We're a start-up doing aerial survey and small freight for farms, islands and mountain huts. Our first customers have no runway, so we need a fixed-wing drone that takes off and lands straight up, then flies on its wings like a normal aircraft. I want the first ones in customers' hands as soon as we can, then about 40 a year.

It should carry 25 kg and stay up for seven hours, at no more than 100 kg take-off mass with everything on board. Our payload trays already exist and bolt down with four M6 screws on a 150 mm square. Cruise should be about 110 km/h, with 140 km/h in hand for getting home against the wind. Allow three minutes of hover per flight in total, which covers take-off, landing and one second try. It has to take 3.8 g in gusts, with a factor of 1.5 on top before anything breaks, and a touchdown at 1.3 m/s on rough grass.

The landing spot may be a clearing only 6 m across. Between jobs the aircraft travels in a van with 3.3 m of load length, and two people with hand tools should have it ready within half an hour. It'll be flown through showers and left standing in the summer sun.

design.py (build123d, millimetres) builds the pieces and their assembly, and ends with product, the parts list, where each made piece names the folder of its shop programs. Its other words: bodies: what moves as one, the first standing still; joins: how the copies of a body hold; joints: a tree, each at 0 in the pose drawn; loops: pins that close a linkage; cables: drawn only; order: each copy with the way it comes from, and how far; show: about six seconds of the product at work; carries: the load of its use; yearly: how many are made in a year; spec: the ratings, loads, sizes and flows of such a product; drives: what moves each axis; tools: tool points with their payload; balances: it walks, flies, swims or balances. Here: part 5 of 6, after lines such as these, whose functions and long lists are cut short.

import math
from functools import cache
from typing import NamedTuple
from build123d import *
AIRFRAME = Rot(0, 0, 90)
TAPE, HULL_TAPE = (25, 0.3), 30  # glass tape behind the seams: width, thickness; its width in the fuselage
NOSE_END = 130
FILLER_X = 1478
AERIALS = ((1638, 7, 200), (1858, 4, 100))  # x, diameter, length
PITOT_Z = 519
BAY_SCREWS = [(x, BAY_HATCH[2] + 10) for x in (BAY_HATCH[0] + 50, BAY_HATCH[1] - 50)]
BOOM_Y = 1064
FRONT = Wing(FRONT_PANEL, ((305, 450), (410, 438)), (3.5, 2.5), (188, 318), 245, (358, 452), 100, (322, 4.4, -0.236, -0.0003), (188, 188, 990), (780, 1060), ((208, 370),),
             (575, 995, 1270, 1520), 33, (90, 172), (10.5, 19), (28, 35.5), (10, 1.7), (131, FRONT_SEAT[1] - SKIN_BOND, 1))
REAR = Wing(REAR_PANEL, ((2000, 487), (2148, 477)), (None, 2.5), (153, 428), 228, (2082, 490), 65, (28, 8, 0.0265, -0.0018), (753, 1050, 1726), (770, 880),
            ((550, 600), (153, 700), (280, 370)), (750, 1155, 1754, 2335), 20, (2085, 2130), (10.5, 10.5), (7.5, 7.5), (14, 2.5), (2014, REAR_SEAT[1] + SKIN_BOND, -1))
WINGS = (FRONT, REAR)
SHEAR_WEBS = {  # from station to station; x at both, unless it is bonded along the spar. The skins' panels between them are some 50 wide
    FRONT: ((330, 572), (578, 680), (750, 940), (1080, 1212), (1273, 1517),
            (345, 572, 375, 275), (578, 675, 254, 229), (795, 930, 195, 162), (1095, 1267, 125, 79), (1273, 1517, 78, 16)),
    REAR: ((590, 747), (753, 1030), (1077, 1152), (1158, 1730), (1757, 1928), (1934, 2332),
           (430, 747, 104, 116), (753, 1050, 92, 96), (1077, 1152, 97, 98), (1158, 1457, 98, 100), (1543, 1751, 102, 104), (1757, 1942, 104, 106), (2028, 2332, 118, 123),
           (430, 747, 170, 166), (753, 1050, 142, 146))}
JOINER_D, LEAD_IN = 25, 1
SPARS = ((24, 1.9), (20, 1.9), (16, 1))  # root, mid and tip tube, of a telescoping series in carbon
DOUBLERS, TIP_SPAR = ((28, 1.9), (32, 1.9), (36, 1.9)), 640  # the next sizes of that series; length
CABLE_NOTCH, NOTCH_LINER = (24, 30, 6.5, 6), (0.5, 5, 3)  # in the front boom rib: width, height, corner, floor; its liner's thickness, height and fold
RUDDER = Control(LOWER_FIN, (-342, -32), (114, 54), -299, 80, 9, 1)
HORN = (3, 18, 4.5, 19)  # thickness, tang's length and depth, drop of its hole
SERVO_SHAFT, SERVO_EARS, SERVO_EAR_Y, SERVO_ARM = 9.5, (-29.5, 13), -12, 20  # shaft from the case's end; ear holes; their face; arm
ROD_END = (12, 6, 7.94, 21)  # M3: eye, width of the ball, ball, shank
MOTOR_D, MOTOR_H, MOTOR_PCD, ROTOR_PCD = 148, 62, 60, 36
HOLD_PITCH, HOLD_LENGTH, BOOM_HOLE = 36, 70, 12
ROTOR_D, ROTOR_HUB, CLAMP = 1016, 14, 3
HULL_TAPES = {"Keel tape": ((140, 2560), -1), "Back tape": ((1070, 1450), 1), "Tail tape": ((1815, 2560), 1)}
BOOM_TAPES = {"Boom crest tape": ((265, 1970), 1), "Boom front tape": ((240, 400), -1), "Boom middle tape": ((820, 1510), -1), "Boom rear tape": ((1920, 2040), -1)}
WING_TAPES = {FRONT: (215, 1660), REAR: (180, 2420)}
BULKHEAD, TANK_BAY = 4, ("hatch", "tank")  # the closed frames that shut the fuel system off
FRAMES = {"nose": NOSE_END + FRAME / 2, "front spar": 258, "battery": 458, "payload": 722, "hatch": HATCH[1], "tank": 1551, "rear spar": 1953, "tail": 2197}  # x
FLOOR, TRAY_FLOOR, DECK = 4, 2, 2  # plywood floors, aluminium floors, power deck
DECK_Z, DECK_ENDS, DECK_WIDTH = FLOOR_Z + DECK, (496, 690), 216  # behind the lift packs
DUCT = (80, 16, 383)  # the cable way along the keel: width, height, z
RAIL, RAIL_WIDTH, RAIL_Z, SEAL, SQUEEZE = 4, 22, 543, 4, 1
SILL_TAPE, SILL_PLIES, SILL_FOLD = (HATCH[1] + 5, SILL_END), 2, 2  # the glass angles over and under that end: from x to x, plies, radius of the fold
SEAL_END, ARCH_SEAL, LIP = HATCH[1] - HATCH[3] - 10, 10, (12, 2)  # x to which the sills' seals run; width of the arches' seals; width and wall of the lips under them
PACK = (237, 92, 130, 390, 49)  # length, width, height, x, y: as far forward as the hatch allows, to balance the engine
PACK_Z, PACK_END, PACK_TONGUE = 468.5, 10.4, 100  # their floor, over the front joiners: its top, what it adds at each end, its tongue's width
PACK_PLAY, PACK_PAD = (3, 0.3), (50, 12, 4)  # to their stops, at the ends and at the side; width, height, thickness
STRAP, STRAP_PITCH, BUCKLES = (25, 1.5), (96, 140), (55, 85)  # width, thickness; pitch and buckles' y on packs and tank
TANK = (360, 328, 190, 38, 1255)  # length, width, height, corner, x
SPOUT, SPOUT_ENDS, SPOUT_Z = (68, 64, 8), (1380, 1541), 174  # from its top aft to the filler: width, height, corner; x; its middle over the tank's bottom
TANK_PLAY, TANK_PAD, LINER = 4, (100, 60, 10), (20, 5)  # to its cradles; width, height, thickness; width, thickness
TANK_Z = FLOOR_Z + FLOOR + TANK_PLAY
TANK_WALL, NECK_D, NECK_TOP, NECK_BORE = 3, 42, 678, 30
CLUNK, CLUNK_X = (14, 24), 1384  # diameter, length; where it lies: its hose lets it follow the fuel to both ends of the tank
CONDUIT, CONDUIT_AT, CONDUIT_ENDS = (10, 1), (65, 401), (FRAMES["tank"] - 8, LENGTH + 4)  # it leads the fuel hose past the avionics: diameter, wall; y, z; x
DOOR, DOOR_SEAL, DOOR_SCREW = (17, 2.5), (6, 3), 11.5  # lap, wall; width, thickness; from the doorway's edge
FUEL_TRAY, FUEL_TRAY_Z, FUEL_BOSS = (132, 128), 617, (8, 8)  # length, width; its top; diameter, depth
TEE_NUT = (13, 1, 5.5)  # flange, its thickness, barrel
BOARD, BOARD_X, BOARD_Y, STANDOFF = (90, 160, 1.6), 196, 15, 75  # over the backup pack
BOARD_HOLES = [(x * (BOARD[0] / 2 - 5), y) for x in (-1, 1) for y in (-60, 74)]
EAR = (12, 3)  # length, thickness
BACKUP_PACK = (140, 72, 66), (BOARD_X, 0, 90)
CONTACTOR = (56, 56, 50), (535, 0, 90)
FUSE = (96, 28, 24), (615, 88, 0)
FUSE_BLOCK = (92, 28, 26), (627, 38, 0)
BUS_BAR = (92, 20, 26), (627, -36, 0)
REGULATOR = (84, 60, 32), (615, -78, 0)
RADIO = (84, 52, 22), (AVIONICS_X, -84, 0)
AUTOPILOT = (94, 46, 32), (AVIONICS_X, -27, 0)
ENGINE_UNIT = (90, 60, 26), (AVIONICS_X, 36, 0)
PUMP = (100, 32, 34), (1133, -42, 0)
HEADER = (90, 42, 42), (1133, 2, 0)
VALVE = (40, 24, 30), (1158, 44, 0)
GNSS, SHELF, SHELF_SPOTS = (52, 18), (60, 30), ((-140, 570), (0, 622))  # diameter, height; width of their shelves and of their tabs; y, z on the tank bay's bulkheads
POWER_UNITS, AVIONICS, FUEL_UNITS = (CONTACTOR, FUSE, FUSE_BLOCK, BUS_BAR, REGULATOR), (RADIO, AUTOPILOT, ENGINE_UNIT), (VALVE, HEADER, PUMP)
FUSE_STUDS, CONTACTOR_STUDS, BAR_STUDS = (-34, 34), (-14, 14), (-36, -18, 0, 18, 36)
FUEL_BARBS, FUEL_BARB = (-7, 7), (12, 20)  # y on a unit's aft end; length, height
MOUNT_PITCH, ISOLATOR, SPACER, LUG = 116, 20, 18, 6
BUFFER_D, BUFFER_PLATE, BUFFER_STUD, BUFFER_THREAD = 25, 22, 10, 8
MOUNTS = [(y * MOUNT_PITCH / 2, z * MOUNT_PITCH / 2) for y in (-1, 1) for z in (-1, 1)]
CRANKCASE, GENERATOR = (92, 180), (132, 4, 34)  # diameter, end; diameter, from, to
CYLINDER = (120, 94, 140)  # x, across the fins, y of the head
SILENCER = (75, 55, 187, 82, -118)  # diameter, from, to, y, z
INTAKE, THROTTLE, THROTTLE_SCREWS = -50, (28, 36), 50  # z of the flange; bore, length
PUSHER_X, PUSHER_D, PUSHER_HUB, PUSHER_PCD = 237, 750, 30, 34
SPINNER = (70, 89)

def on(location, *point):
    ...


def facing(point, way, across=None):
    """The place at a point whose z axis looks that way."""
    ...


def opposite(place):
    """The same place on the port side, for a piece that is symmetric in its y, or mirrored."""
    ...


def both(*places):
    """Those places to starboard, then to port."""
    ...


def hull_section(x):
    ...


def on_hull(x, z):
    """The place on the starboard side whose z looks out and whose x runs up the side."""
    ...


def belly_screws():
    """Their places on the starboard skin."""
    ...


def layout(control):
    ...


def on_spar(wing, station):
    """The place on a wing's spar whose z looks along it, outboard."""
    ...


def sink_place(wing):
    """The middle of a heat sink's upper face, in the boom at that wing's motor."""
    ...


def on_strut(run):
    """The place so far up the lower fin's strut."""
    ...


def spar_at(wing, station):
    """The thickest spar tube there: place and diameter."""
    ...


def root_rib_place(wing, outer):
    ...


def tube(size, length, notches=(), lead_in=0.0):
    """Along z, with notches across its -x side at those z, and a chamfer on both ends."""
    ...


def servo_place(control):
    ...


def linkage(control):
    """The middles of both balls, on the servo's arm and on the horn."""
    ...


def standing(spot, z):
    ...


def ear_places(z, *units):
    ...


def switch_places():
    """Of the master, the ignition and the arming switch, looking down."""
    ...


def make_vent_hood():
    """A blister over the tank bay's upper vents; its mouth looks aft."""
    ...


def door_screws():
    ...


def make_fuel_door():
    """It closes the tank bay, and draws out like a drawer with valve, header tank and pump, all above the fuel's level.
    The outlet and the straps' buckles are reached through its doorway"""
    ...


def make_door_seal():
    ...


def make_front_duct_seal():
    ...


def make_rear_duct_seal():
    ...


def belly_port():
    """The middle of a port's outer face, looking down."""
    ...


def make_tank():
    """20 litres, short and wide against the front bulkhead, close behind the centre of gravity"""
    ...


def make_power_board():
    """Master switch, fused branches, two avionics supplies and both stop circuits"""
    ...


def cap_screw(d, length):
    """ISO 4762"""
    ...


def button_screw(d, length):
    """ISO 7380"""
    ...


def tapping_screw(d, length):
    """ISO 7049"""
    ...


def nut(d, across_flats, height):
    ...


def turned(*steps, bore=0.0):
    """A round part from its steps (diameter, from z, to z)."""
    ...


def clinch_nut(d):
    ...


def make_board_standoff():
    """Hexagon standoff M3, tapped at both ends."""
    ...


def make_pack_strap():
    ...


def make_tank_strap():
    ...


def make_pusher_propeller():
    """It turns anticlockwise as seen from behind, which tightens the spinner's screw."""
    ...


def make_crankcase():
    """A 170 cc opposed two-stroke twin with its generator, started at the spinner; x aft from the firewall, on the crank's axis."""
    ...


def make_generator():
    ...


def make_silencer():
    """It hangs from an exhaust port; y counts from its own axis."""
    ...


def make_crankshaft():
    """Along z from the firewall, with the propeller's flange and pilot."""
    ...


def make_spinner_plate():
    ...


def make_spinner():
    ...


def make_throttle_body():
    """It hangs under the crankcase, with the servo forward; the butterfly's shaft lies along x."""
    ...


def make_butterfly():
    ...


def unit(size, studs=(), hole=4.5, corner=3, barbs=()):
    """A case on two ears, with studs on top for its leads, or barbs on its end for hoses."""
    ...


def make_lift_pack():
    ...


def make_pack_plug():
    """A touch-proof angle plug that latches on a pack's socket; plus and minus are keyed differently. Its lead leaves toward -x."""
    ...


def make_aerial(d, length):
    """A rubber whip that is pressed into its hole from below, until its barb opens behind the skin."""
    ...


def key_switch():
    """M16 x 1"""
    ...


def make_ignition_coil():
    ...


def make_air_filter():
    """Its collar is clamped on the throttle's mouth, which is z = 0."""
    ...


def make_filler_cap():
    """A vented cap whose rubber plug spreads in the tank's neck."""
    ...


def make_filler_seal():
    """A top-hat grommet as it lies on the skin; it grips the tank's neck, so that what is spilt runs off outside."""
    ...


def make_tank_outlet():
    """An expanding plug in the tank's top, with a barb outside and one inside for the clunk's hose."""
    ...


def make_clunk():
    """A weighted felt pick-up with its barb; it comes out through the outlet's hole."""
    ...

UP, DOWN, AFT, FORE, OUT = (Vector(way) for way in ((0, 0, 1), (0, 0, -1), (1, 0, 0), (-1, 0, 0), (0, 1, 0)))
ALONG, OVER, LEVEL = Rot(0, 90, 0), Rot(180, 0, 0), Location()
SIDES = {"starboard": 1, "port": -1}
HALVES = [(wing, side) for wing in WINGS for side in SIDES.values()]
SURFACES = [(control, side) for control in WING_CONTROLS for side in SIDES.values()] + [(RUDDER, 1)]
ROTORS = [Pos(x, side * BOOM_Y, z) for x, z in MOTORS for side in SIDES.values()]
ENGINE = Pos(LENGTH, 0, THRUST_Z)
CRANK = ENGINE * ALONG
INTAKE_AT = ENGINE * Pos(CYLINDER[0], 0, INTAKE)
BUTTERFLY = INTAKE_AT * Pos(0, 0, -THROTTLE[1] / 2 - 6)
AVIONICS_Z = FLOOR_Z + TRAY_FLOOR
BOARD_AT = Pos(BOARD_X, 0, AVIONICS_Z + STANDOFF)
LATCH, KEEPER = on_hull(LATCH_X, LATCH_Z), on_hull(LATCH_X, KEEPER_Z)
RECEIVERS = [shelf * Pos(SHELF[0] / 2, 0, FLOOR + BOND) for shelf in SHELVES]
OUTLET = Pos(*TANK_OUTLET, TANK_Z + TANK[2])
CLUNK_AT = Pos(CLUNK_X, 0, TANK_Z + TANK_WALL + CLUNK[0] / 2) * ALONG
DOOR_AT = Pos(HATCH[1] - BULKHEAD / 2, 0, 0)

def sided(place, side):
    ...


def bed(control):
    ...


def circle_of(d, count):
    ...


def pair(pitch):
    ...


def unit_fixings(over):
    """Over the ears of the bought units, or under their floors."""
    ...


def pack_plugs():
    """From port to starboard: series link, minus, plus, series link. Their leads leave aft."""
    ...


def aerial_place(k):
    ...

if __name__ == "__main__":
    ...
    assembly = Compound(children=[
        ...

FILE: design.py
        *[AIRFRAME * at * cap_screw(6, 30) for at in (ENGINE * Pos(ISOLATOR + SPACER + LUG, y, z) * ALONG for y, z in MOUNTS)],  # Engine screw
        AIRFRAME * ENGINE * make_crankcase(),  # Crankcase-1
        AIRFRAME * CRANK * make_generator(),  # Generator-1
        AIRFRAME * CRANK * make_crankshaft(),  # Crankshaft-1
        *[AIRFRAME * at * make_silencer() for at in both(ENGINE * Pos(0, SILENCER[3], 0))],  # Silencer
        *[AIRFRAME * at * turned((18, 0, 42)) for at in both(ENGINE * facing((CYLINDER[0], CYLINDER[2] - 12, 0), OUT))],  # Plug cap
        AIRFRAME * ENGINE * Pos(CYLINDER[0], 0, CRANKCASE[0] / 2) * make_ignition_coil(),  # Ignition coil-1
        AIRFRAME * INTAKE_AT * make_throttle_body(),  # Throttle body-1
        AIRFRAME * BUTTERFLY * make_butterfly(),  # Butterfly-1
        *[AIRFRAME * at * cap_screw(5, 16) for at in both(INTAKE_AT * Pos(0, THROTTLE_SCREWS / 2, -6) * OVER)],  # Throttle screw
        AIRFRAME * INTAKE_AT * Pos(0, 0, -THROTTLE[1] - 34) * make_air_filter(),  # Air filter-1
        AIRFRAME * CRANK * Pos(0, 0, PUSHER_X + PUSHER_HUB) * OVER * Rot(0, 0, 90) * make_pusher_propeller(),  # Pusher propeller-1
        AIRFRAME * CRANK * Pos(0, 0, PUSHER_X + PUSHER_HUB) * make_spinner_plate(),  # Spinner plate-1
        *[AIRFRAME * at * cap_screw(5, 45) for at in (CRANK * screw * Pos(0, 0, PUSHER_X + PUSHER_HUB + CLAMP) for screw in circle_of(PUSHER_PCD, 6))],  # Pusher screw
        AIRFRAME * CRANK * Pos(0, 0, PUSHER_X + PUSHER_HUB + CLAMP) * make_spinner(),  # Spinner-1
        AIRFRAME * CRANK * Pos(0, 0, PUSHER_X + PUSHER_HUB + CLAMP + SPINNER[1] - 10) * cap_screw(5, 70),  # Spinner screw-1

        AIRFRAME * Pos(TANK[4], 0, TANK_Z) * make_tank(),  # Tank-1
        AIRFRAME * OUTLET * make_tank_outlet(),  # Tank outlet-1
        AIRFRAME * CLUNK_AT * make_clunk(),  # Clunk-1
        AIRFRAME * make_fuel_door(),  # Fuel door-1
        AIRFRAME * DOOR_AT * Pos(SQUEEZE - DOOR_SEAL[1] / 2, 0, 0) * make_door_seal(),  # Door seal-1
        *[AIRFRAME * at * turned((TEE_NUT[0], 0, TEE_NUT[1]), (TEE_NUT[2], 0.2 - BULKHEAD, 0), bore=4) for at in (DOOR_AT * Pos(BULKHEAD, y, z) * ALONG for y, z in door_screws())],  # Door nut
        *[AIRFRAME * at * button_screw(4, 10) for at in (DOOR_AT * Pos(SQUEEZE - DOOR_SEAL[1] - DOOR[1], y, z) * ALONG * OVER for y, z in door_screws())],  # Door screw
        AIRFRAME * Pos(CONDUIT_ENDS[0], *CONDUIT_AT) * ALONG * tube(CONDUIT, CONDUIT_ENDS[1] - CONDUIT_ENDS[0]),  # Fuel conduit-1
        AIRFRAME * Pos(FRAMES["hatch"], 0, DUCT[2]) * make_front_duct_seal(),  # Front duct seal-1
        AIRFRAME * Pos(FRAMES["tank"], 0, DUCT[2]) * make_rear_duct_seal(),  # Rear duct seal-1
        AIRFRAME * make_filler_seal(),  # Filler seal-1
        AIRFRAME * make_vent_hood(),  # Vent hood-1
        AIRFRAME * Pos(FILLER_X, 0, NECK_TOP) * make_filler_cap(),  # Filler cap-1
        *[AIRFRAME * at * make_tank_strap() for at in (Pos(TANK[4], 0, 0) * strap for strap in pair(STRAP_PITCH[1]))],  # Tank strap
        *[AIRFRAME * at * make_lift_pack() for at in both(Pos(*PACK[3:], PACK_Z))],  # Lift pack
        *[AIRFRAME * at * make_pack_plug() for at in pack_plugs()],  # Pack plug
        *[AIRFRAME * at * make_pack_strap() for at in (Pos(PACK[3], 0, 0) * strap for strap in pair(STRAP_PITCH[0]))],  # Pack strap
        AIRFRAME * standing(BACKUP_PACK[1], AVIONICS_Z) * unit(BACKUP_PACK[0]),  # Backup pack-1
        AIRFRAME * standing(CONTACTOR[1], DECK_Z) * unit(CONTACTOR[0], CONTACTOR_STUDS, corner=20),  # Contactor-1
        AIRFRAME * standing(FUSE[1], DECK_Z) * unit(FUSE[0], FUSE_STUDS),  # Fuse-1
        AIRFRAME * standing(FUSE_BLOCK[1], DECK_Z) * unit(FUSE_BLOCK[0], BAR_STUDS),  # Fuse block-1
        AIRFRAME * standing(BUS_BAR[1], DECK_Z) * unit(BUS_BAR[0], BAR_STUDS),  # Bus bar-1
        AIRFRAME * standing(AUTOPILOT[1], AVIONICS_Z) * unit(AUTOPILOT[0]),  # Autopilot-1
        AIRFRAME * standing(RADIO[1], AVIONICS_Z) * unit(RADIO[0]),  # Radio-1
        AIRFRAME * standing(ENGINE_UNIT[1], AVIONICS_Z) * unit(ENGINE_UNIT[0]),  # Engine controller-1
        AIRFRAME * standing(REGULATOR[1], DECK_Z) * unit(REGULATOR[0]),  # Regulator-1
        AIRFRAME * standing(PUMP[1], FUEL_TRAY_Z) * unit(PUMP[0], hole=3.2, barbs=FUEL_BARBS),  # Fuel pump-1
        AIRFRAME * standing(HEADER[1], FUEL_TRAY_Z) * unit(HEADER[0], hole=3.2, corner=8, barbs=FUEL_BARBS),  # Header tank-1
        AIRFRAME * standing(VALVE[1], FUEL_TRAY_Z) * unit(VALVE[0], hole=3.2, corner=1.5, barbs=FUEL_BARBS),  # Fuel valve-1
        *[AIRFRAME * at * tapping_screw(2.9, 9.5) for at in ear_places(FUEL_TRAY_Z + EAR[1], *FUEL_UNITS)],  # Fuel screw
        *[AIRFRAME * at * button_screw(4, 8) for at in unit_fixings(over=True)],  # Unit screw
        *[AIRFRAME * at * clinch_nut(4) for at in (place * OVER for place in unit_fixings(over=False))],  # Unit nut
        AIRFRAME * BOARD_AT * make_power_board(),  # Power board-1
        *[AIRFRAME * at * make_board_standoff() for at in (BOARD_AT * Pos(x, y, -STANDOFF) for x, y in BOARD_HOLES)],  # Board standoff
        *[AIRFRAME * at * button_screw(3, 6) for at in (BOARD_AT * Pos(x, y) * end for end in (Pos(0, 0, -STANDOFF - TRAY_FLOOR) * OVER, Pos(0, 0, BOARD[2])) for x, y in BOARD_HOLES)],  # Board screw
        *[AIRFRAME * at * turned((GNSS[0], 0, GNSS[1] - 4), (GNSS[0] - 8, 0, GNSS[1])) for at in RECEIVERS],  # Satellite receiver
        AIRFRAME * Pos(8, 0, PITOT_Z) * ALONG * turned((4, -22, 0), (6, 0, 70), bore=1.6),  # Pitot tube-1
        AIRFRAME * belly_port() * turned((20, 0, 3), (16, -30, 0)),  # Altimeter-1
        AIRFRAME * opposite(belly_port()) * turned((20, 0, 3), (16, -24, 0), bore=12),  # Bay vent-1
        AIRFRAME * switch_places()[0] * key_switch(),  # Master switch-1
        AIRFRAME * switch_places()[1] * turned((20, 0, 8), (16, -30, 0)),  # Ignition switch-1
        AIRFRAME * switch_places()[2] * key_switch(),  # Arming switch-1
        *[AIRFRAME * at * nut(16, 19, 3) for at in both(belly_port() * Pos(0, 0, -14) * OVER) + [place * Pos(0, 0, -3) * OVER for place in switch_places()]],  # Panel nut
        AIRFRAME * aerial_place(0) * make_aerial(*AERIALS[0][1:]),  # Long aerial-1
        AIRFRAME * aerial_place(1) * make_aerial(*AERIALS[1][1:]),  # Short aerial-1
    ])


# ---------------------------------------------------------------- The product

WEB_NAMES = {wing: [f"{name} shear web {chr(ord('A') + k)}" for k in range(len(SHEAR_WEBS[wing]))] for name, wing in zip(("Front", "Rear"), WINGS)}
MADE = {
    ("ASA", "white paint"): ["Fuselage starboard", "Fuselage port", "Hatch", "Bay hatch", "Upper fin starboard", "Upper fin port", "Lower fin starboard",
        "Lower fin port", "Front upper skin starboard", "Front upper skin port", "Front lower skin starboard", "Front lower skin port", "Rear upper skin starboard",
        "Rear upper skin port", "Rear lower skin starboard", "Rear lower skin port", "Boom right half", "Boom left half"],
    ("PA12", "white paint"): ["Nose cap", "Leg pad", "Fin shoe", "Dorsal strake", "Front saddle starboard", "Front saddle port", "Rear saddle starboard",
        "Rear saddle port", "Servo tray starboard", "Servo tray port", "Vent hood"],
    ("PA12", "black paint"): ["Belly panel"],
    ("PA12", "white plastic"): ["Nose frame", "Strut socket", "Hatch tongue", "Bay ledge starboard", "Bay ledge port", "Belly ledge starboard", "Belly ledge port",
        "Leg block", "Front end block", "Rear end block", "Motor frame", "Front sink frame", "Rear sink frame", "Hatch ledge starboard", "Hatch ledge port", "Fuel door"],
    ("plywood", "birch"): ["Front spar frame", "Battery frame", "Payload frame", "Hatch frame", "Tank frame", "Rear spar frame", "Tail frame", "Battery floor",
        "Pack stop", "Front cradle", "Rear cradle", "Tail deck", "Receiver shelf", "Hatch rail", "Front hatch bow", "Rear hatch bow", "Latch pad", "Upper fin root rib",
        "Upper fin outer rib", "Lower fin root rib", "Lower fin outer rib", "Front rib A", "Front rib B", "Front rib C", "Front rib D", "Rear rib A", "Rear rib B",
        "Rear rib C", "Rear rib D", "Elevator web", "Inner aileron web", "Outer aileron web", "Rudder web", *WEB_NAMES[FRONT], *WEB_NAMES[REAR]],
    ("aluminium 6061-T6", "aluminium"): ["Firewall", "Longeron", "Tail longeron", "Sill rail", "Front spar web", "Rear spar web", "Joiner key", "Nose floor",
        "Payload floor", "Avionics floor", "Power deck", "Keel plate", "Leg beam", "Leg plate", "Front sleeve",
        "Rear inner root rib", "Rear outer root rib", "Rear sleeve", "Joiner collar", "Horn", "Tray ring", "Pressure plate", "Motor plate", "Clamp plate", "Engine spacer"],
    ("aluminium 6063-T6", "white paint"): ["Heat sink"],
    ("alloy steel 42CrMo4", "zinc steel"): ["Front main joiner"],
    ("aluminium 7075-T6", "aluminium"): ["Front aft joiner", "Rear aft joiner", "Front inner root rib", "Front outer root rib", "Fin pin", "Strut foot", "Fin strut", "Strut sleeve",
        "Front boom rib starboard", "Front boom rib port", "Rear boom rib starboard", "Rear boom rib port", "Boom spar", "Hold bridge", "Hold bush", "Leg bush",
        "Front block bush", "Long block bush", "Front saddle bush", "Long saddle bush", "Rear boom bush", "Lock block", "Rod lock block", "Lower yoke", "Upper yoke"],
    ("foam", "black foam"): ["Hatch seal", "Door seal"],
    ("aluminium 7075-T6", "white paint"): ["Leg strap"],
    ("spruce", "white paint"): ["Elevator starboard", "Elevator port", "Inner aileron starboard", "Inner aileron port", "Outer aileron starboard", "Outer aileron port",
        "Rudder"],
    ("HDPE", "white plastic"): ["Tank"],
    ("FR4", "green"): ["Power board"],
}


def threads(d, pitch, depth, *places, male=False):
    """Threads from each place down its z axis."""
    return {"threads": [{"male": male, "d": d, "pitch": pitch, "from": on(place, 0, 0, 0), "to": on(place, 0, 0, -depth)} for place in places]}


def part(name, material, finish, grams, **more):
    return {"bought": name, "material": material, "finish": finish, "grams": grams, **more}


def carbon(name, volume):
    return part(name, "carbon fibre", "black", round(volume * 1.55e-3))


def carbon_tube(size, length):
    d, wall = size
    return carbon(f"telescoping roll-wrapped carbon tube {d} x {d - 2 * wall:g} x {length}, ground, 125 GPa", math.pi * (d - wall) * wall * length)


def carbon_rod(d, length):
    return carbon(f"pultruded unidirectional carbon-epoxy rod {d} x {length}, ground, 135 GPa, 1200 MPa in bending", math.pi * d * d / 4 * length)


def foam(size):
    return part("self-adhesive closed-cell foam pad " + " x ".join(map(str, size)) + ", NBR", "foam", "black foam", round(math.prod(size) * 1.2e-4, 1))


def glass_tape(width, span):
    return part(f"glass-fibre tape {width} x {TAPE[1]}, laid in epoxy", "glass fibre", "#c9d1b4 plastic", round(width * TAPE[1] * (span[1] - span[0]) * 1.7e-3, 1), flexible=True)


MOTOR = "brushless outrunner motor 148 x 62, stator 130 x 38, 55 KV, 120 V 140 A 11 kW, 95 A continuous, with Hall index"
TWIN = "petrol engine, opposed two-stroke twin 170 cc 12 kW, with injection and generator 500 W"
THROTTLE_BODY = "servo throttle body 28 mm with injector, 12 V 0.5 N m"
WING_SERVO = "digital wing servo 15 mm, steel gears 300:1, CAN, 12 V (9 to 15) 1.7 A, 2.4 N m"
KEY_SWITCH = "key switch M16 x 1, two poles, 24 V 2 A"
LINK, HINGE = "female rod end M3, right-hand, bore 3, 2.4 kN", "pin hinge 3.2 x 36, stainless"
TOGGLE, BUFFER = "toggle latch 50 x 20, wire bail, stainless, 300 N", "silicone rubber buffer mount 25 x 20 M6, stud 10 mm and tapped hole"
STANDARD = {
    "ISO4762 M5x16": ["Throttle screw"], "ISO4762 M5x25": ["Rotor screw"], "ISO4762 M5x45": ["Pusher screw"], "ISO4762 M5x70": ["Spinner screw"],
    "ISO4762 M6x16": ["Motor screw"], "ISO4762 M6x30": ["Engine screw"], "ISO4762 M6x35": ["Rear boom bolt"],
    "ISO4762 M6x60": ["Front boom bolt"], f"ISO4762 M6x{HOLD_LENGTH}": ["Hold bolt", "Long boom bolt"], "ISO7380 M3x5": ["Tray screw"],
    "ISO7380 M3x6": ["Connector screw", "Board screw", "Key screw", "Controller screw"], "ISO7380 M3x10": ["Pivot screw"], "ISO7380 M4x8": ["Unit screw"],
    "ISO7380 M4x10": ["Door screw"], "ISO7380 M4x12": ["Sink screw"], "ISO7380 M6x40": ["Wing bolt"], "ISO7380 M6x50": ["Leg bolt"], "TAPPING 2.2x9.5": ["Servo screw"],
    "TAPPING 2.9x9.5": ["Latch screw", "Bay screw", "Belly screw", "Fuel screw"], "TAPPING 2.9x13": ["Nose screw"], "ISO4032 M3": ["Jam nut"],
    "CLINCH M4": ["Unit nut"], "CLINCH M6": ["Payload nut", "Buffer nut"], "INSERT M4x8": ["Sink insert"], "ROD M3x25": ["Pushrod"], "ROD M3x55": ["Rudder pushrod"]}
DOUBLER_NAMES = {FRONT: ["Front spar doubler"], REAR: ["Spar doubler", "Second spar doubler", "Third spar doubler"]}
UNITS = {
    **{f"{name} {place} spar": carbon_tube(size, length) for name, wing in zip(("Front", "Rear"), WINGS) for place, size, length in zip(("root", "mid"), SPARS, wing.lengths)},
    **{name: carbon_tube(size, length) for wing in WINGS for name, size, (_, length) in zip(DOUBLER_NAMES[wing], DOUBLERS, wing.doublers)},
    "Tip spar": carbon_tube(SPARS[2], TIP_SPAR),
    "Rear main joiner": carbon_rod(JOINER_D, 2 * REAR.sleeve[1]),
    "Motor base": part(MOTOR, "aluminium 7075", "black anodised", 300, **threads(6, 1, 10, *circle_of(MOTOR_PCD, 4))),
    "Motor windings": part(MOTOR, "copper on silicon steel", "copper", 880),
    "Motor bell": part(MOTOR, "aluminium and steel", "black anodised", 620, **threads(5, 0.8, 10, *(hole * Pos(0, 0, -MOTOR_H) * OVER for hole in circle_of(ROTOR_PCD, 4)))),
    "Motor bearing": part(MOTOR, "bearing steel", "steel", 39),
    "Motor controller": part("brushless motor controller 24S, 120 V 150 A, isolated CAN, with propeller parking, plugs and thermal pad", "aluminium", "black anodised", 340),
    "Lift propeller CCW": part("propeller 40 x 13, carbon, anticlockwise", "carbon fibre", "black", 240),
    "Lift propeller CW": part("propeller 40 x 13, carbon, clockwise", "carbon fibre", "black", 240),
    "Crankcase": part(TWIN, "aluminium", "aluminium", 2600, **threads(5, 0.8, 12, *(Pos(CYLINDER[0], way * THROTTLE_SCREWS / 2, INTAKE) * OVER for way in (-1, 1)))),
    "Crankshaft": part(TWIN, "steel", "polished steel", 950, threads=threads(5, 0.8, 15, *(hole * Pos(0, 0, PUSHER_X) for hole in circle_of(PUSHER_PCD, 6)))["threads"]
                       + threads(5, 0.8, 18, Pos(0, 0, PUSHER_X + 55))["threads"]),
    "Generator": part(TWIN, "aluminium and copper", "black anodised", 850),
    "Silencer": part(TWIN, "aluminium", "polished aluminium", 280),
    "Plug cap": part(TWIN, "silicone", "black rubber", 35),
    "Ignition coil": part(TWIN, "thermoset plastic", "black plastic", 170),
    "Throttle body": part(THROTTLE_BODY, "aluminium", "aluminium", 190),
    "Butterfly": part(THROTTLE_BODY, "brass", "brass", 14),
    "Air filter": part("steel gauze air filter with clamp collar 36", "stainless steel", "blackened steel", 45),
    "Grommet": part("oblong grommet 56 x 12", "silicone", "black rubber", 4),
    "Deck grommet": part("top-hat grommet 8 in 12", "silicone", "black rubber", 1),
    "Rib grommet": part("top-hat grommet 22 in 26", "rubber NBR", "black rubber", 1.7),

    "Notch liner": part(f"self-adhesive rubber tape 30 x {NOTCH_LINER[0]}, NBR", "rubber NBR", "black rubber", 0.7),
    "Pusher propeller": part("pusher propeller 29.5 x 15, beech", "beech", "beech", 340),
    "Spinner plate": part("spinner backplate 70", "aluminium", "polished aluminium", 29),
    "Spinner": part("spinner cone 70 x 89", "aluminium", "polished aluminium", 64),
    "Buffer stud": part(BUFFER, "zinc steel", "zinc steel", 8, **threads(6, 1, BUFFER_STUD, LEVEL, male=True)),
    "Buffer rubber": part(BUFFER, "silicone", "black", 9, flexible=True),
    "Buffer bush": part(BUFFER, "zinc steel", "zinc steel", 7, **threads(6, 1, BUFFER_THREAD, Pos(0, 0, ISOLATOR))),
    "Servo case": part(WING_SERVO, "aluminium", "black anodised", 48),
    "Servo arm": part(WING_SERVO, "aluminium", "black anodised", 6, **threads(3, 0.5, HORN[0], facing((0, HORN[0] / 2, -SERVO_ARM), OUT))),
    "Rod end": part(LINK, "zinc steel", "zinc steel", 4.5, **threads(3, 0.5, 10, Pos(0, 0, -ROD_END[3]) * OVER)),
    "Rod end ball": part(LINK, "bearing steel", "chrome", 1.5),
    "Hinge fork": part(HINGE, "stainless steel", "stainless steel", 1.6),
    "Hinge tongue": part(HINGE, "stainless steel", "stainless steel", 1.1),
    "Latch base": part(TOGGLE, "stainless steel", "stainless steel", 6),
    "Latch lever": part(TOGGLE, "stainless steel", "stainless steel", 7),
    "Latch bail": part(TOGGLE, "stainless steel", "stainless steel", 3),
    "Keeper": part("catch plate for toggle latch 50, stainless", "stainless steel", "stainless steel", 3),
    "Wing socket": part("keyed blind-mating socket 26, insert floating 1 each way, 2 x 150 A and 8 x 5 A", "PBT-GF30", "black plastic", 55),
    "Wing plug": part("keyed blind-mating plug 20, 2 x 150 A and 8 x 5 A", "PBT-GF30", "black plastic", 30),
    "Saddle contacts": part("spring contact block, 2 x 150 A and 4 x 2 A", "PBT-GF30", "black plastic", 28),
    "Boom contacts": part("contact pad block, pads with 2 of wipe each way, 2 x 150 A and 4 x 2 A", "PBT-GF30", "black plastic", 19),
    "Lift pack": part("lithium battery 12S 44.4 V 22 Ah 550 A, compact case, with protection, thermistor, CAN and two keyed touch-proof sockets", "lithium cells", "#26364f plastic", 6100),
    "Pack plug": part("keyed latching battery plug, one pole, angled, touch-proof, 1000 V 250 A, 600 A for 30 s, for 50 mm2", "PBT-GF30", "orange plastic", 50),
    "Backup pack": part("lithium battery 4S 12.8 V 9 Ah 30 A, with protection and thermistor", "lithium cells", "#26364f plastic", 1100),
    "Pack strap": part("cam buckle strap 25 x 900", "polyester webbing", "black fabric", 40, flexible=True),
    "Tank strap": part("cam buckle strap 25 x 1000", "polyester webbing", "black fabric", 42, flexible=True),
    "Pack pad": foam(PACK_PAD),
    "Tank pad": foam(TANK_PAD),
    "Cradle liner": part(f"self-adhesive closed-cell foam tape {LINER[0]} x {LINER[1]}, NBR", "foam", "black foam", 4),
    "Contactor": part("sealed contactor 150 V 500 A, coil 12 V, with precharge and shrouded terminals", "thermoset plastic", "black plastic", 430),
    "Fuse": part("fuse 500 A 150 V DC in its covered holder, with current and voltage sensor, CAN", "thermoset plastic", "black plastic", 150),
    "Fuse block": part("fuse block 500 A, four branches of 150 A 150 V DC, shrouded studs", "copper and plastic", "red plastic", 190),
    "Bus bar": part("bus bar 500 A, 5 shrouded studs, on its insulator", "copper and plastic", "black plastic", 160),
    "Autopilot": part("autopilot 5 V 3 W, two supply inputs with changeover, current-limited outputs, three inertial sensors on dampers, barometer, two CAN buses", "aluminium", "orange anodised", 110),
    "Radio": part("data and command radio 5 V 5 W", "aluminium", "black anodised", 90),
    "Engine controller": part("engine controller 12 V 20 W", "aluminium", "black anodised", 160),
    "Regulator": part("generator regulator 14 V 10 A", "aluminium", "aluminium", 260),
    "Fuel pump": part("self-priming fuel pump 12 V 8 W 3 bar, with filter and pressure regulator", "aluminium", "blue anodised", 190),
    "Fuel valve": part("solenoid fuel valve 12 V 3 W, normally closed, FKM seat, barbs 4", "aluminium", "black anodised", 55),
    "Header tank": part("header tank 0.13 l with air trap, barbs 4", "HDPE", "white plastic", 40),
    "Tank outlet": part("expanding tank plug 16 with two barbs 4 and earth tag", "rubber NBR", "black rubber", 14),
    "Clunk": part("felt clunk 14 for petrol, barb 4", "brass", "brass", 16),
    "Fuel conduit": part(f"nylon tube {CONDUIT[0]} x {CONDUIT[1]}", "PA12", "black plastic", 30),
    "Door nut": part("pronged tee nut M4", "zinc steel", "zinc steel", 1.3, **threads(4, 0.7, BULKHEAD + TEE_NUT[1] - 0.2, Pos(0, 0, TEE_NUT[1]))),
    **{f"{end} duct seal": part("two-part polysulphide sealant, fuel-proof", "rubber", "grey rubber", 15) for end in ("Front", "Rear")},
    **{f"{end} arch seal": part(f"self-adhesive closed-cell foam tape {ARCH_SEAL} x {SEAL}, EPDM", "foam", "black foam", grams) for end, grams in (("Front", 1), ("Rear", 3))},
    **{name: glass_tape(width, span) for tapes, width in ((HULL_TAPES, HULL_TAPE), (BOOM_TAPES, TAPE[0])) for name, (span, _) in tapes.items()},
    **{f"{name} nose tape {hand}": glass_tape(TAPE[0], WING_TAPES[wing]) for name, wing in zip(("Front", "Rear"), WINGS) for hand in SIDES},
    **{f"{face} sill tape {hand}": part(f"bias-woven glass-fibre tape {TAPE[0]} x {TAPE[1]}, {SILL_PLIES} plies laid in epoxy", "glass fibre", "#c9d1b4 plastic", 3.6)
       for face in ("Upper", "Lower") for hand in SIDES},
    "Filler seal": part("top-hat grommet 42 in 48", "rubber NBR", "black rubber", 6),
    "Filler cap": part("vented expanding filler plug 30", "rubber NBR", "black plastic", 35),
    "Satellite receiver": part("dual-band RTK satellite receiver with antenna and compass 5 V 1 W, CAN", "ABS", "black plastic", 50),
    "Pitot tube": part("pitot tube with airspeed sensor 5 V 0.2 W, CAN", "stainless steel", "dark grey anodised", 18),
    "Altimeter": part("laser altimeter M16 x 1, 5 V 1 W", "aluminium", "black anodised", 20, **threads(16, 1, 24, LEVEL, male=True)),
    "Bay vent": part("gauze vent M16 x 1", "aluminium", "black anodised", 8, **threads(16, 1, 24, LEVEL, male=True)),
    "Master switch": part(KEY_SWITCH, "brass", "chrome", 28, **threads(16, 1, 24, LEVEL, male=True)),
    "Arming switch": part(KEY_SWITCH, "brass", "chrome", 28, **threads(16, 1, 24, LEVEL, male=True)),
    "Ignition switch": part("latching stop switch M16 x 1, two poles, 24 V 2 A", "brass", "red plastic", 20, **threads(16, 1, 24, LEVEL, male=True)),
    "Panel nut": part("panel nut M16 x 1", "brass", "nickel plated", 3, **threads(16, 1, 3, OVER)),
    "Board standoff": part(f"hexagon standoff M3 x {STANDOFF}, female-female", "aluminium", "aluminium", 4.5, **threads(3, 0.5, STANDOFF, OVER)),
    "Long aerial": part("whip aerial 400 MHz, push-in", "rubber", "black rubber", 18),
    "Short aerial": part("whip aerial 900 MHz, push-in", "rubber", "black rubber", 8)}

WING_NAMES = [(wing, side, "Front" if wing is FRONT else "Rear", hand) for wing in WINGS for hand, side in SIDES.items()]
SURFACE_NAMES = [f"{name} {hand}" for name in ("Elevator", "Inner aileron", "Outer aileron") for hand in SIDES] + ["Rudder"]
WEBS = [f"{name} web-{k}" for name in ("Elevator", "Inner aileron", "Outer aileron") for k in (1, 2)] + ["Rudder web-1"]
TRAYS = [f"Servo tray {hand}-{k}" for k in (1, 2, 3) for hand in SIDES] + ["Rudder tray-1"]
RODS = [f"Pushrod-{k}" for k in range(1, 7)] + ["Rudder pushrod-1"]
ROTOR_NAMES = [f"{name.lower()} {hand} rotor" for _, _, name, hand in WING_NAMES]
# The rotors turn so that their thrust, which tilts inward and away from mid-boom as the airframe bends, adds to their torque in yaw.
PROPELLERS = ["Lift propeller CW-1", "Lift propeller CCW-1", "Lift propeller CCW-2", "Lift propeller CW-2"]
FRAME_NAMES = [f"{name.capitalize()} frame-1" for name in FRAMES]
JOINER_NAMES = {name: [f"{name} {place} joiner-1" for place in ("main", "aft")] for name in ("Front", "Rear")}
NUT_FLOORS = ["Power deck-1"] * 10 + ["Nose floor-1"] * 2 + ["Avionics floor-1"] * 6
CRADLE_NAMES = ["Front cradle-1", "Rear cradle-1"]
HULL_NAMES = ["Fuselage starboard-1", "Fuselage port-1"]
YOKE_NAMES, LEDGE_NAMES = ["Lower yoke-1", "Upper yoke-1"], [f"Hatch ledge {hand}-1" for hand in SIDES]
SILL_TAPE_NAMES = [[f"{face} sill tape {hand}-1" for face in ("Upper", "Lower")] for hand in SIDES]


def nth(name, k, each=1):
    """The copies of a piece that belong to the kth wing, rotor or surface."""
    return [f"{name}-{k * each + n + 1}" for n in range(each)]


def boom_bushes(k, saddle):
    """Those in the kth wing's saddle, or in the end block on it."""
    kind = "saddle" if saddle else "block"
    return [f"{name} {kind} bush-{k + 1}" for name in ("Front", "Long")] if k < 2 else [f"Rear boom bush-{k - 1 + 4 * saddle + n}" for n in (0, 2)]


def lock_blocks(k):
    """Those on the kth wing's main and aft sleeve."""
    return nth("Lock block", k, 2) if k < 2 else nth("Rod lock block", k - 2) + nth("Lock block", k + 2)


def every(name, count):
    return nth(name, 0, count)


def world(point):
    return [round(v, 4) for v in on(AIRFRAME, *point)]


def hinge(name, moves, place, way="z_dir", fixed="airframe", **more):
    return {"name": name, "type": "hinge", "on": fixed, "moves": moves, "at": world(place.position), "axis": world(getattr(Plane(place), way)), **more}


def glued(firsts, seconds):
    return [[a, b, "glue"] for a in firsts for b in seconds]


def paired(firsts, seconds):
    return [[a, b, "glue"] for a, b in zip(firsts, seconds)]


def put(copies, way=None, travel=60):
    return {"put": copies, "from": world(Vector(way).normalized()), "travel": travel} if way else {"put": copies}


def group(name, *steps):
    return {"group": name, "steps": list(steps)}


def way_of(place, name="z_dir"):
    return getattr(Plane(place), name)


def each_put(copies, places, travel=25):
    return [put([copy], way_of(place), travel) for copy, place in zip(copies, places)]


bodies, joints, loops, drives = {"airframe": ["Fuselage starboard-1"]}, [], [], []
for k, (name, rotor) in enumerate(zip(ROTOR_NAMES, ROTORS)):
    bodies[name] = [*nth("Motor bell", k), PROPELLERS[k], *nth("Clamp plate", k), *nth("Rotor screw", k, 4)]
    joints.append(hinge(name, name, rotor if "CCW" in PROPELLERS[k] else rotor * OVER))
    drives.append({"joint": name, "by": nth("Motor base", k) + nth("Motor bell", k), "rated": 16.5, "peak": 24, "speed": 3900 * 6})
bodies["pusher"] = ["Crankshaft-1", "Pusher propeller-1", "Spinner plate-1", "Spinner-1", "Spinner screw-1", *every("Pusher screw", 6)]
bodies["throttle"] = ["Butterfly-1"]
joints += [hinge("pusher", "pusher", CRANK), hinge("throttle", "throttle", BUTTERFLY, "x_dir", range=[0, 80])]
drives += [{"joint": "pusher", "by": ["Crankcase-1", "Crankshaft-1"], "rated": 14, "peak": 16, "speed": 7000 * 6},
           {"joint": "throttle", "by": ["Throttle body-1", "Butterfly-1"], "rated": 0.25, "peak": 0.5, "speed": 400}]
for k, (control, side) in enumerate(SURFACES):
    name, (ball, other), (screw, pin) = SURFACE_NAMES[k].lower(), nth("Rod end ball", k, 2), nth("Pivot screw", k, 2)
    at, throw = lambda place: sided(bed(control) * place, side), 25 if control is RUDDER else 20
    bodies[name] = [f"{SURFACE_NAMES[k]}-1", *nth("Horn", k), *nth("Hinge tongue", k, 3), other, pin]
    bodies[f"{name} servo"] = [*nth("Servo arm", k), ball, screw]
    bodies[f"{name} rod"] = [RODS[k], *nth("Rod end", k, 2), *nth("Jam nut", k, 2)]
    joints += [hinge(name, name, at(layout(control).axis(0)), "y_dir", range=[-throw, throw]), hinge(f"{name} servo", f"{name} servo", at(servo_place(control)), "y_dir"),
               hinge(f"{name} rod", f"{name} rod", at(Pos(linkage(control)[0])), "y_dir", f"{name} servo", type="ball")]
    loops.append({"between": [f"{name} rod", name], "type": "ball", "at": world(at(Pos(linkage(control)[1])).position)})
    drives.append({"joint": name, "by": nth("Servo case", k) + nth("Servo arm", k), "rated": 1.2, "peak": 3, "speed": 310})

# Joins. Every machine screw has thread locker or a locking patch, and the boom and wing bolts are the field joints
LONGERONS, TAIL_LONGERONS, RAILS, BOW_NAMES = every("Longeron", 2), every("Tail longeron", 2), every("Hatch rail", 2), ["Front hatch bow-1", "Rear hatch bow-1"]
FLOORS = ["Nose floor-1", "Power deck-1", "Payload floor-1", "Avionics floor-1"]
joins = [
    *glued([*FRAME_NAMES, *CRADLE_NAMES, "Firewall-1"], HULL_NAMES + LONGERONS), *glued(HULL_NAMES[:1], HULL_NAMES[1:]), *glued(FLOORS, LONGERONS),
    *glued(every("Leg beam", 2), ["Leg plate-1", "Leg block-1", *FRAME_NAMES[1:3]]), *paired(every("Leg beam", 2), LONGERONS), *glued(every("Leg bush", 4), ["Leg block-1"]),
    *paired(every("Sill rail", 2), HULL_NAMES), *paired(every("Receiver shelf", 2), FRAME_NAMES[4:6]), *paired(every("Tank pad", 2), FRAME_NAMES[4:6]),
    *paired(every("Cradle liner", 2), CRADLE_NAMES), *glued(every("Pack pad", 4), every("Pack stop", 2)), *glued(["Filler seal-1", "Vent hood-1"], HULL_NAMES),
    *glued(every("Keel plate", 2), ["Strut socket-1", *YOKE_NAMES, "Tail frame-1", "Firewall-1"]), *paired(every("Keel plate", 2), LONGERONS),
    *glued([*FRAME_NAMES[-2:], "Firewall-1", *every("Tail deck", 2)], TAIL_LONGERONS), *glued(every("Sill rail", 2), FRAME_NAMES[1:5]),
    *glued(every("Front spar web", 2), FRAME_NAMES[1:3] + JOINER_NAMES["Front"]), *glued(every("Rear spar web", 2), FRAME_NAMES[-2:] + JOINER_NAMES["Rear"]),
    *glued(BOW_NAMES, ["Hatch-1", *RAILS]), *glued(["Hatch-1"], ["Hatch tongue-1", "Latch pad-2", "Latch pad-4", *RAILS]),
    *glued(LEDGE_NAMES, ["Hatch frame-1", "Rear arch seal-1"]), *paired(LEDGE_NAMES, HULL_NAMES), *glued(["Front arch seal-1"], ["Nose frame-1"]),
    *glued([f"{name}-1" for name in HULL_TAPES], HULL_NAMES), *glued(["Door seal-1"], ["Fuel door-1"]),
    *paired(["Front duct seal-1", "Rear duct seal-1"], FRAME_NAMES[4:6]), *glued(["Fuel conduit-1"], [*FRAME_NAMES[5:], "Firewall-1"]),
    *glued(["Battery floor-1"], FRAME_NAMES[1:3]), *glued(["Pack stop-1"], ["Battery floor-1", "Pack stop-2"]),
    *glued(["Pitot tube-1"], ["Nose cap-1"]), *glued(["Grommet-1"], ["Firewall-1"]), *glued(["Deck grommet-1"], ["Power deck-1"]),
    *paired(every("Satellite receiver", 2), every("Receiver shelf", 2)),
    *glued(every("Fin pin", 2), [*every("Tail deck", 2), "Upper fin root rib-1", "Upper fin outer rib-1"]),
    *glued(["Strut sleeve-1"], ["Strut socket-1", "Lower yoke-1", "Fin strut-1", "Lower fin root rib-1", "Lower fin outer rib-1"]), *glued(["Strut socket-1"], YOKE_NAMES),
    *glued(["Fin strut-1"], ["Strut foot-1", "Upper yoke-1"]), *glued(["Strut foot-1"], ["Fin shoe-1"]),
    *glued(["Upper fin root rib-1"], ["Dorsal strake-1"]), *paired([f"Lower fin {hand}-1" for hand in SIDES], HULL_NAMES),
    *glued(["Upper fin root rib-1", "Upper fin outer rib-1"], ["Upper fin starboard-1", "Upper fin port-1"]),
    *glued(["Lower fin root rib-1", "Lower fin outer rib-1", "Rudder web-1", "Fin shoe-1"], ["Lower fin starboard-1", "Lower fin port-1"]), *glued(["Tray ring-7"], ["Lower fin port-1"]),
    *glued(["Upper fin starboard-1"], ["Upper fin port-1"]), *glued(["Lower fin starboard-1"], ["Lower fin port-1"]),
    # These nuts clinch themselves, as the sheet flows into their undercut, and the inserts are set with heat
    *([nut, plate, "press"] for name, plates in (("Payload nut", ["Payload floor-1"] * 4), ("Buffer nut", ["Firewall-1"] * 4), ("Unit nut", NUT_FLOORS))
      for nut, plate in zip(every(name, len(plates)), plates)),
    *([aerial, HULL_NAMES[0], "press"] for aerial in ("Long aerial-1", "Short aerial-1")),
    # Outlet and cap are rubber plugs that their own screws spread, and the straps are drawn through cam buckles
    ["Tank outlet-1", "Tank-1", "press"], ["Filler cap-1", "Tank-1", "press"], ["Filler seal-1", "Tank-1", "press"],
    *([strap, "Tank-1", "tie"] for strap in every("Tank strap", 2)), *([strap, pack, "tie"] for strap in every("Pack strap", 2) for pack in every("Lift pack", 2)),
    *([nut, "Hatch frame-1", "press"] for nut in every("Door nut", 6)), ["Clunk-1", "Tank-1", "rests"],
    # The packs' plugs are pushed on by hand, and latch inside
    *([plug, pack, "press"] for k, pack in enumerate(every("Lift pack", 2)[::-1]) for plug in nth("Pack plug", k, 2)),
    ["Air filter-1", "Throttle body-1", "clamp"]]
for k, hand in enumerate(SIDES):
    halves, spars = nth("Boom right half", k) + nth("Boom left half", k), nth("Boom spar", k, 2)
    joins += [*glued(nth("Hatch seal", k), nth("Sill rail", k)), *glued([f"Bay ledge {hand}-1", f"Belly ledge {hand}-1", nth("Latch pad", k, 2)[0]], [HULL_NAMES[k]]),
              *glued(SILL_TAPE_NAMES[k], [*nth("Sill rail", k), HULL_NAMES[k]]),
              *glued(halves[:1], halves[1:]), *glued(halves, [f"{name}-{k + 1}" for name in BOOM_TAPES]), *paired(halves, spars), *glued(spars, nth("Hold bridge", k) + nth("Hold bridge", k + 2)),
              *glued(halves + spars, [*(f"{end} {piece}-{k + 1}" for end in ("Front", "Rear") for piece in ("end block", "sink frame")), *nth("Motor frame", k), *nth("Motor frame", k + 2)])]
for k, (wing, side, name, hand) in enumerate(WING_NAMES):
    own = lambda piece, each=1: nth(f"{name} {piece}", k % 2, each)
    skins, roots, boom_ribs = [f"{name} {face} skin {hand}-1" for face in ("upper", "lower")], own("inner root rib") + own("outer root rib"), [f"{name} boom rib {hand}-1"]
    ribs, tubes = [own(f"rib {letter}")[0] for letter in "ABCD"], [*own("root spar"), *own("mid spar"), *nth("Tip spar", k)]
    doublers = [f"{doubler}-{k % 2 + 1}" for doubler in DOUBLER_NAMES[wing]]
    webs, tube_at = [f"{web}-{k % 2 + 1}" for web in WEB_NAMES[wing]], lambda station: (tubes + doublers)[[d for d, _ in SPARS + DOUBLERS].index(spar_at(wing, station)[1])]
    surfaces = [n for n, (control, other) in enumerate(SURFACES) if control.panel is wing.panel and other == side]
    joins += [*glued(skins, [*roots, *ribs, *boom_ribs, *(WEBS[n] for n in surfaces)]), *glued(skins[:1], skins[1:]), *glued(roots, own("sleeve", 2)),
              *paired(roots, [tube_at(root_rib_place(wing, outer).position.Y) for outer in (False, True)]),
              *paired(tubes[:1] + doublers, doublers), *glued(tubes[1:2], tubes[::2]), *glued(skins[1:], [f"Tray ring-{n + 1}" for n in surfaces]),
              *paired(own("sleeve", 2), lock_blocks(k)), *paired(nth("Joiner collar", k, 2), JOINER_NAMES[name]),
              *glued(skins, [*webs, f"{name} nose tape {hand}-1"]),
              *glued(nth("Rib grommet", k), own("outer root rib")), *glued(nth("Notch liner", k) * (wing is FRONT), boom_ribs),
              *([web, tube_at(row[0] + 20), "glue"] for web, row in zip(webs, SHEAR_WEBS[wing]) if len(row) == 2),
              *([rib, tube_at(station), "glue"] for rib, station in zip(ribs + boom_ribs, (*wing.ribs, BOOM_Y))),
              *glued([f"{name} saddle {hand}-1"], [skins[wing is REAR], *nth("Saddle contacts", k), *boom_bushes(k, saddle=True)]),
              *glued(nth("Boom contacts", k) + boom_bushes(k, saddle=False) + nth("Pressure plate", k, 2) * (wing is FRONT), own("end block")),
              *glued(nth("Hold bush", k, 2), nth("Motor frame", k)), *([insert, *own("sink frame"), "press"] for insert in nth("Sink insert", k, 2))]
for k, name in enumerate(SURFACE_NAMES):
    joins += glued([f"{name}-1"], nth("Horn", k) + nth("Hinge tongue", k, 3)) + glued([WEBS[k]], nth("Hinge fork", k, 3))


# Order of assembly
def control_steps(k):
    """Hangs a surface, and fits its servo and pushrod."""
    (control, side), name = SURFACES[k], SURFACE_NAMES[k].lower()
    way = lambda *local: handed_way(Vector(on(bed(control), *local)) - bed(control).position, side)
    aft, (a, b) = way(*way_of(layout(control).axis(0), "x_dir")), linkage(control)
    ends = [[end, ball] for end, ball in zip(nth("Rod end", k, 2), nth("Rod end ball", k, 2))]
    return [
        group(name, put([f"{SURFACE_NAMES[k]}-1"]), put(nth("Horn", k), way(0, 0, -1), 10),
              *(put(list(halves), -aft, 40) for halves in zip(nth("Hinge fork", k, 3), nth("Hinge tongue", k, 3)))),
        {"put": [f"@{name}"], "path": [world(aft * 10.5), world(handed_way(way_of(control.panel.at, "x_dir"), side) * 60)]},
        group(f"{name} tray", put([TRAYS[k]]), put(nth("Servo case", k) + nth("Servo arm", k), way(0, 0, 1), 40), put(nth("Servo screw", k, 2), way(0, 1, 0), 15)),
        put([f"@{name} tray"], way(0, 0, -1), 30), put(nth("Tray screw", k, 4), way(0, 0, -1), 10),
        group(f"{name} link", put([RODS[k]]), *(put(copies, way(*toward), 30) for nut, end, toward in zip(nth("Jam nut", k, 2), ends, (a - b, b - a)) for copies in ([nut], end))),
        put([f"@{name} link"], way(0, 1, 0), 10), put(nth("Pivot screw", k, 2), way(0, 1, 0), 15)]


def handed_way(way, side):
    return Vector(way.X, side * way.Y, way.Z)


def wing_steps(k):
    wing, side, name, hand = WING_NAMES[k]
    own = lambda piece, each=1: nth(f"{name} {piece}", k % 2, each)
    out, along, up = OUT * side, handed_way(way_of(wing.panel.at * on_spar(wing, 0)), side), handed_way(way_of(wing.panel.at), side)
    surfaces = [n for n, (control, other) in enumerate(SURFACES) if control.panel is wing.panel and other == side]
    threaded = sorted([*zip(wing.ribs, (own(f"rib {letter}") for letter in "ABCD")), (BOOM_Y, [f"{name} boom rib {hand}-1"])])
    return [
        group(f"{name} spar {hand}", put(own("sleeve", 2)), put(lock_blocks(k), -out, 100), put(own("inner root rib"), -out), put(own("outer root rib"), out),
              *(put(nth(doubler, k % 2), along, 600) for doubler in DOUBLER_NAMES[wing][::-1]), put(own("root spar"), along, 950), put(own("mid spar"), along, 1400),
              put(nth("Tip spar", k), along, 350), *(put(rib, along, 1700) for _, rib in threaded),
              put(nth("Rib grommet", k), out, 20), *[put(nth("Notch liner", k), up, 30)] * (wing is FRONT),
              put(nth("Wing plug", k), -out), put(nth("Connector screw", k, 4)[2:], -out, 20)),
        group(f"{name} wing {hand}", put([f"{name} lower skin {hand}-1"]), *(put([f"Tray ring-{n + 1}", WEBS[n]], up) for n in surfaces), put([f"@{name} spar {hand}"], up, 150),
              put([f"{name} nose tape {hand}-1", *(f"{web}-{k % 2 + 1}" for web in WEB_NAMES[wing])], up, 100),
              put([f"{name} upper skin {hand}-1"], up, 150), put([f"{name} saddle {hand}-1"], UP * wing.contacts[2], 80), put(nth("Saddle contacts", k) + boom_bushes(k, saddle=True), UP * wing.contacts[2], 60),
              *(step for n in surfaces for step in control_steps(n)))]


def boom_steps(k):
    steps, ends = [], (k, k + 2)
    for n in ends:
        wing, _, name, _ = WING_NAMES[n]
        way, up = UP * wing.contacts[2], way_of(sink_place(wing))
        steps += [group(f"end block {n + 1}", put(nth(f"{name} end block", k)), put(boom_bushes(n, saddle=False), way, 40), put(nth("Pressure plate", n, 2), way, 30)),
                  group(f"motor frame {n + 1}", put(nth("Motor frame", n)), put(nth("Hold bush", n, 2), UP, 80)),
                  group(f"sink frame {n + 1}", put(nth(f"{name} sink frame", k)), put(nth("Sink insert", n, 2), up, 15)),
                  group(f"controller {n + 1}", put(nth("Heat sink", n)), put(nth("Motor controller", n), up), put(nth("Controller screw", n, 2), up, 60)),
                  group(f"motor {n + 1}", put([*nth("Motor base", n), *nth("Motor windings", n), *nth("Motor bearing", n, 2), *nth("Motor bell", n)]),
                        put(nth("Motor plate", n), UP), put(nth("Motor screw", n, 4), UP, 30))]
    right, left = nth("Boom spar", k, 2)
    return [*steps, group(
        f"girder {k + 1}", put([right]), *(put([piece], -OUT) for n in ends for piece in (*nth("Hold bridge", n), f"@end block {n + 1}", f"@sink frame {n + 1}")),
        put([left], -OUT), *(put([f"@motor frame {n + 1}"], DOWN, 100) for n in ends)
    ), group(
        f"boom {k + 1}", put(nth("Boom right half", k)), put([f"{name}-{k + 1}" for name in BOOM_TAPES], -OUT), put([f"@girder {k + 1}"], -OUT, 140), put(nth("Boom left half", k), -OUT, 140),
        put(nth("Boom contacts", k), DOWN), put(nth("Boom contacts", k + 2), UP),
        *(step for n, down in zip(ends, (-way_of(sink_place(wing)) for wing in WINGS)) for step in (
            put([f"@motor {n + 1}"], DOWN), put(nth("Hold bolt", n, 2), UP, 170), put([f"@controller {n + 1}"], down, 90), put(nth("Sink screw", n, 2), down, 40))))]


def socket_steps(k):
    out = OUT * WING_NAMES[k][1]
    return put(nth("Wing socket", k), out, 140), put(nth("Connector screw", k, 4)[:2], out, 140)


STRUT_WAY = way_of(on_strut(0))
order = [
    # skeleton
    *(group(plate[:-2].lower(), put([plate]), put([nut for nut, seat in zip(every("Unit nut", len(NUT_FLOORS)), NUT_FLOORS) if seat == plate], DOWN, 20)) for plate in dict.fromkeys(NUT_FLOORS)),
    group("payload floor", put(["Payload floor-1"]), put(every("Payload nut", 4), DOWN, 20)), group("firewall", put(["Firewall-1"]), put(every("Buffer nut", 4), FORE, 20)),
    group("keel", put(["Strut socket-1"]), put(["Lower yoke-1"], -STRUT_WAY), put(["Upper yoke-1"], STRUT_WAY), put(["Keel plate-1"], OUT), put(["Keel plate-2"], -OUT)),
    group("nose", put(["Nose cap-1"]), put(["Pitot tube-1"], FORE, 90), put(["Master switch-1", "Ignition switch-1", "Arming switch-1"], DOWN),
          {"put": every("Panel nut", 5)[2:], "path": [world(UP * 32), world(AFT * 60)]}, put(["Nose frame-1"], AFT), put(every("Nose screw", 4), AFT, 20)),
    put(["Hatch frame-1"]), put(every("Door nut", 6), AFT, 20), put(LONGERONS, AFT, 1000), put(["Payload frame-1"], FORE, 650), put(["Battery frame-1"], FORE, 400),
    put(every("Front spar web", 2), FORE, 400), put(["Front spar frame-1"], FORE, 200), put(["@nose floor"], UP, 350), put(["@nose"], FORE),
    put(CRADLE_NAMES, AFT, 1400), put(["Tank frame-1"], AFT, 1100), put(["Rear spar frame-1"], AFT, 700), put(every("Rear spar web", 2), AFT, 700), put(["Tail frame-1"], AFT, 450),
    put(TAIL_LONGERONS, AFT, 700), put(["Tail deck-1"], UP, 100), put(["Tail deck-2"], OUT, 200), put(["@firewall"], AFT), put(["Grommet-1"], AFT), put(["@keel"], DOWN, 150),
    put(["Fuel conduit-1"], AFT, 1100),
    put(JOINER_NAMES["Front"], OUT, 700), put(JOINER_NAMES["Rear"], OUT, 900),
    {"put": every("Joiner key", 3), "path": [world(FORE * 3), world(OUT * 400)]}, put(every("Key screw", 6), OUT, 20),
    *(put([floor], UP, 350) for floor in ("@payload floor", "@avionics floor", "@power deck")), put(["Deck grommet-1"], UP, 20),
    put(every("Cradle liner", 2), UP, 350), put(["Tank pad-1", "Receiver shelf-2"], AFT), put(["Tank pad-2", "Receiver shelf-1"], FORE),
    group("leg box", put(["Leg plate-1"]), put(["Leg beam-1"], OUT), put(["Leg beam-2"], -OUT), put(["Leg block-1"], DOWN)), put(["@leg box"], DOWN, 100),
    # systems
    *(put(list(buffer), AFT, 30) for buffer in zip(every("Buffer stud", 4), every("Buffer rubber", 4), every("Buffer bush", 4))),
    put(["Contactor-1", "Fuse-1", "Fuse block-1", "Bus bar-1", "Backup pack-1", "Autopilot-1", "Radio-1", "Engine controller-1", "Regulator-1", *every("Board standoff", 4)], UP, 300),
    put(every("Unit screw", len(NUT_FLOORS)), UP, 300), put(every("Board screw", 4), DOWN), put(["Power board-1"], UP, 300), put(nth("Board screw", 1, 4), UP, 300),
    {"put": ["Battery floor-1"], "path": [world(AFT * 7), world(UP * 350)]}, *(put([stop], UP, 350) for stop in every("Pack stop", 2)), put(every("Pack pad", 4), UP, 350),
    {"put": ["Front duct seal-1", "Rear duct seal-1"], "in_place": "poured"}, put(every("Satellite receiver", 2), UP, 100), put(["Tank-1"], UP, 350),
    {"put": ["Clunk-1"], "path": [world(UP * (SPOUT_Z - CLUNK[0])), world(AFT * (FILLER_X - CLUNK_X)), world(UP * 200)]}, put(["Tank outlet-1"], UP, 30), {"put": every("Tank strap", 2), "in_place": "tied"},
    *(group(f"sill {k + 1}", put(nth("Sill rail", k)), put([upper], UP), put([lower], DOWN)) for k, (upper, lower) in enumerate(SILL_TAPE_NAMES)),
    put(["@sill 1"], OUT, 200), put(["@sill 2"], -OUT, 200), put(every("Hatch seal", 2), UP, 200),
    *(put([name], UP, 200) for name in LEDGE_NAMES),
    # fuselage
    *(step for k, (hand, side) in enumerate(SIDES.items()) for step in (
        group(f"half {hand}", put([HULL_NAMES[k]]), put([f"Bay ledge {hand}-1", f"Belly ledge {hand}-1", nth("Latch pad", k, 2)[0]], OUT * -side, 250),
              *[put([f"{name}-1" for name in HULL_TAPES], -OUT)] * (side > 0)), put([f"@half {hand}"], OUT * side, 450))),
    put(["Front arch seal-1", "Rear arch seal-1"], UP, 200), *(put(nth("Joiner collar", k, 2), OUT * side, 300) for k, (_, side) in enumerate(HALVES)),
    group("fuel door", put(["Fuel door-1"]), put(["Door seal-1"], AFT, 160), put(["Fuel valve-1", "Header tank-1", "Fuel pump-1"], UP), put(every("Fuel screw", 6), UP)),
    {"put": ["@fuel door"], "path": [world(FORE * 170), world(UP * 200)]}, put(every("Door screw", 6), FORE, 20),
    *(step for k in range(4) for step in socket_steps(k)),
    group("belly", put(["Belly panel-1"]), put(["Altimeter-1", "Bay vent-1"], DOWN), put(every("Panel nut", 2), UP, 30)), put(["@belly"], DOWN),
    *each_put(every("Belly screw", 4), both(*belly_screws())),
    put(["Long aerial-1", "Short aerial-1", "Leg pad-1"], DOWN, 30), put(every("Leg bush", 4), DOWN), put(["Leg strap-1"], DOWN, 30), put(every("Leg bolt", 4), DOWN),
    put(["Filler seal-1", "Vent hood-1"], UP), put(["Filler cap-1"], UP),
    put(["Bay hatch-1"], UP, 100), *each_put(every("Bay screw", 4), both(*(on_hull(x, z) for x, z in BAY_SCREWS))),
    # fins
    group("lower spar", put(["Fin strut-1"]), put(["Strut sleeve-1"], STRUT_WAY, 350), put(["Lower fin outer rib-1"], STRUT_WAY, 350), put(["Lower fin root rib-1"], STRUT_WAY, 150),
          put(["Strut foot-1"], -STRUT_WAY, 80), put(["Fin shoe-1"], -STRUT_WAY)),
    group("lower fin", put(["Lower fin port-1"]), put(["Tray ring-7", "Rudder web-1"], OUT), put(["@lower spar"], OUT), put(["Lower fin starboard-1"], OUT), *control_steps(6)),
    put(["@lower fin"], -STRUT_WAY, 150),
    group("upper fin", put(every("Fin pin", 2)), put(["Upper fin root rib-1"], UP, 120), put(["Upper fin outer rib-1"], UP), put(["Upper fin starboard-1"], OUT), put(["Upper fin port-1"], -OUT),
          put(["Dorsal strake-1"], FORE, 220)),
    put(["@upper fin"], UP, 120),
    # engine
    group("engine", put(["Crankcase-1", "Crankshaft-1", "Generator-1", "Ignition coil-1", *every("Silencer", 2), *every("Plug cap", 2)]),
          put(["Throttle body-1", "Butterfly-1"], DOWN, 150), put(every("Throttle screw", 2), DOWN, 150), put(["Air filter-1"], DOWN, 100)),
    put(every("Engine spacer", 4), AFT), put(["@engine"], AFT, 100), put(every("Engine screw", 4), AFT, 40),
    # rigging
    *(step for k in range(4) for step in wing_steps(k)), *boom_steps(0), *boom_steps(1),
    *(put([f"@{name} wing {hand}"], OUT * side, 350) for _, side, name, hand in WING_NAMES), put(every("Wing bolt", 8), UP, 100),
    *({"put": [f"@boom {k + 1}"], "path": [world(OUT * side * 80), world(DOWN * 20), world((0, side * 1600, -60))]} for k, side in enumerate(SIDES.values())),
    put(every("Front boom bolt", 2) + every("Long boom bolt", 2), UP, 100), put(every("Rear boom bolt", 4), DOWN, 80),
    put(PROPELLERS, DOWN, 30), put(every("Clamp plate", 4), DOWN, 20), put(every("Rotor screw", 16), DOWN, 40),
    put(["Pusher propeller-1"], AFT, 80), put(["Spinner plate-1"], AFT), put(every("Pusher screw", 6), AFT), put(["Spinner-1"], AFT), put(["Spinner screw-1"], AFT, 90),
    # batteries and hatch
    put(every("Lift pack", 2), UP, 350), {"put": every("Pack strap", 2), "in_place": "tied"}, put(every("Pack plug", 4), UP, 30),

    group("hatch", put(["Hatch-1"]), put([*BOW_NAMES, "Hatch tongue-1"], DOWN, 200), put(["Latch pad-2"], -way_of(KEEPER)), put(["Latch pad-4"], -way_of(opposite(KEEPER))), put(RAILS, DOWN),
          *each_put(every("Keeper", 2), both(KEEPER)), *(put(nth("Latch screw", 2 * k + 1, 2), way_of(place), 20) for k, place in enumerate(both(KEEPER)))),
    {"put": ["@hatch"], "turn": {"at": world((NOSE_END + 2, 0, hull_section(NOSE_END)[3])), "axis": world(-OUT), "angle": 2}, "path": [world((18, 0, 0)), world((0, 0, 200))]},
    *(step for k, place in enumerate(both(LATCH)) for step in (
        {"put": [*nth("Latch base", k), *nth("Latch lever", k), *nth("Latch bail", k)], "path": [world(way_of(place, "x_dir") * 3), world(way_of(place) * 30)]},
        put(nth("Latch screw", 2 * k, 2), way_of(place), 20)))]


# Cables
def lead(d, finish, *corners, side=1):
    """A cable along straight runs between those points, bent round each corner."""
    points, marks = [handed_way(Vector(corner), side) for corner in corners], []
    ways = [(b - a).normalized() for a, b in zip(points, points[1:])]
    for corner, before, after in zip(points[1:], ways, ways[1:]):
        run = max(3.3 * d * math.tan(math.radians(before.get_angle(after)) / 2), d)
        marks += [(corner - before * run, before), (corner + after * run, after)]
    marks = [(points[0], ways[0]), *marks, (points[-1], ways[-1])]
    return {"d": d, "finish": f"{finish} rubber", "through": [["airframe", world(point), world(way)] for point, way in marks]}
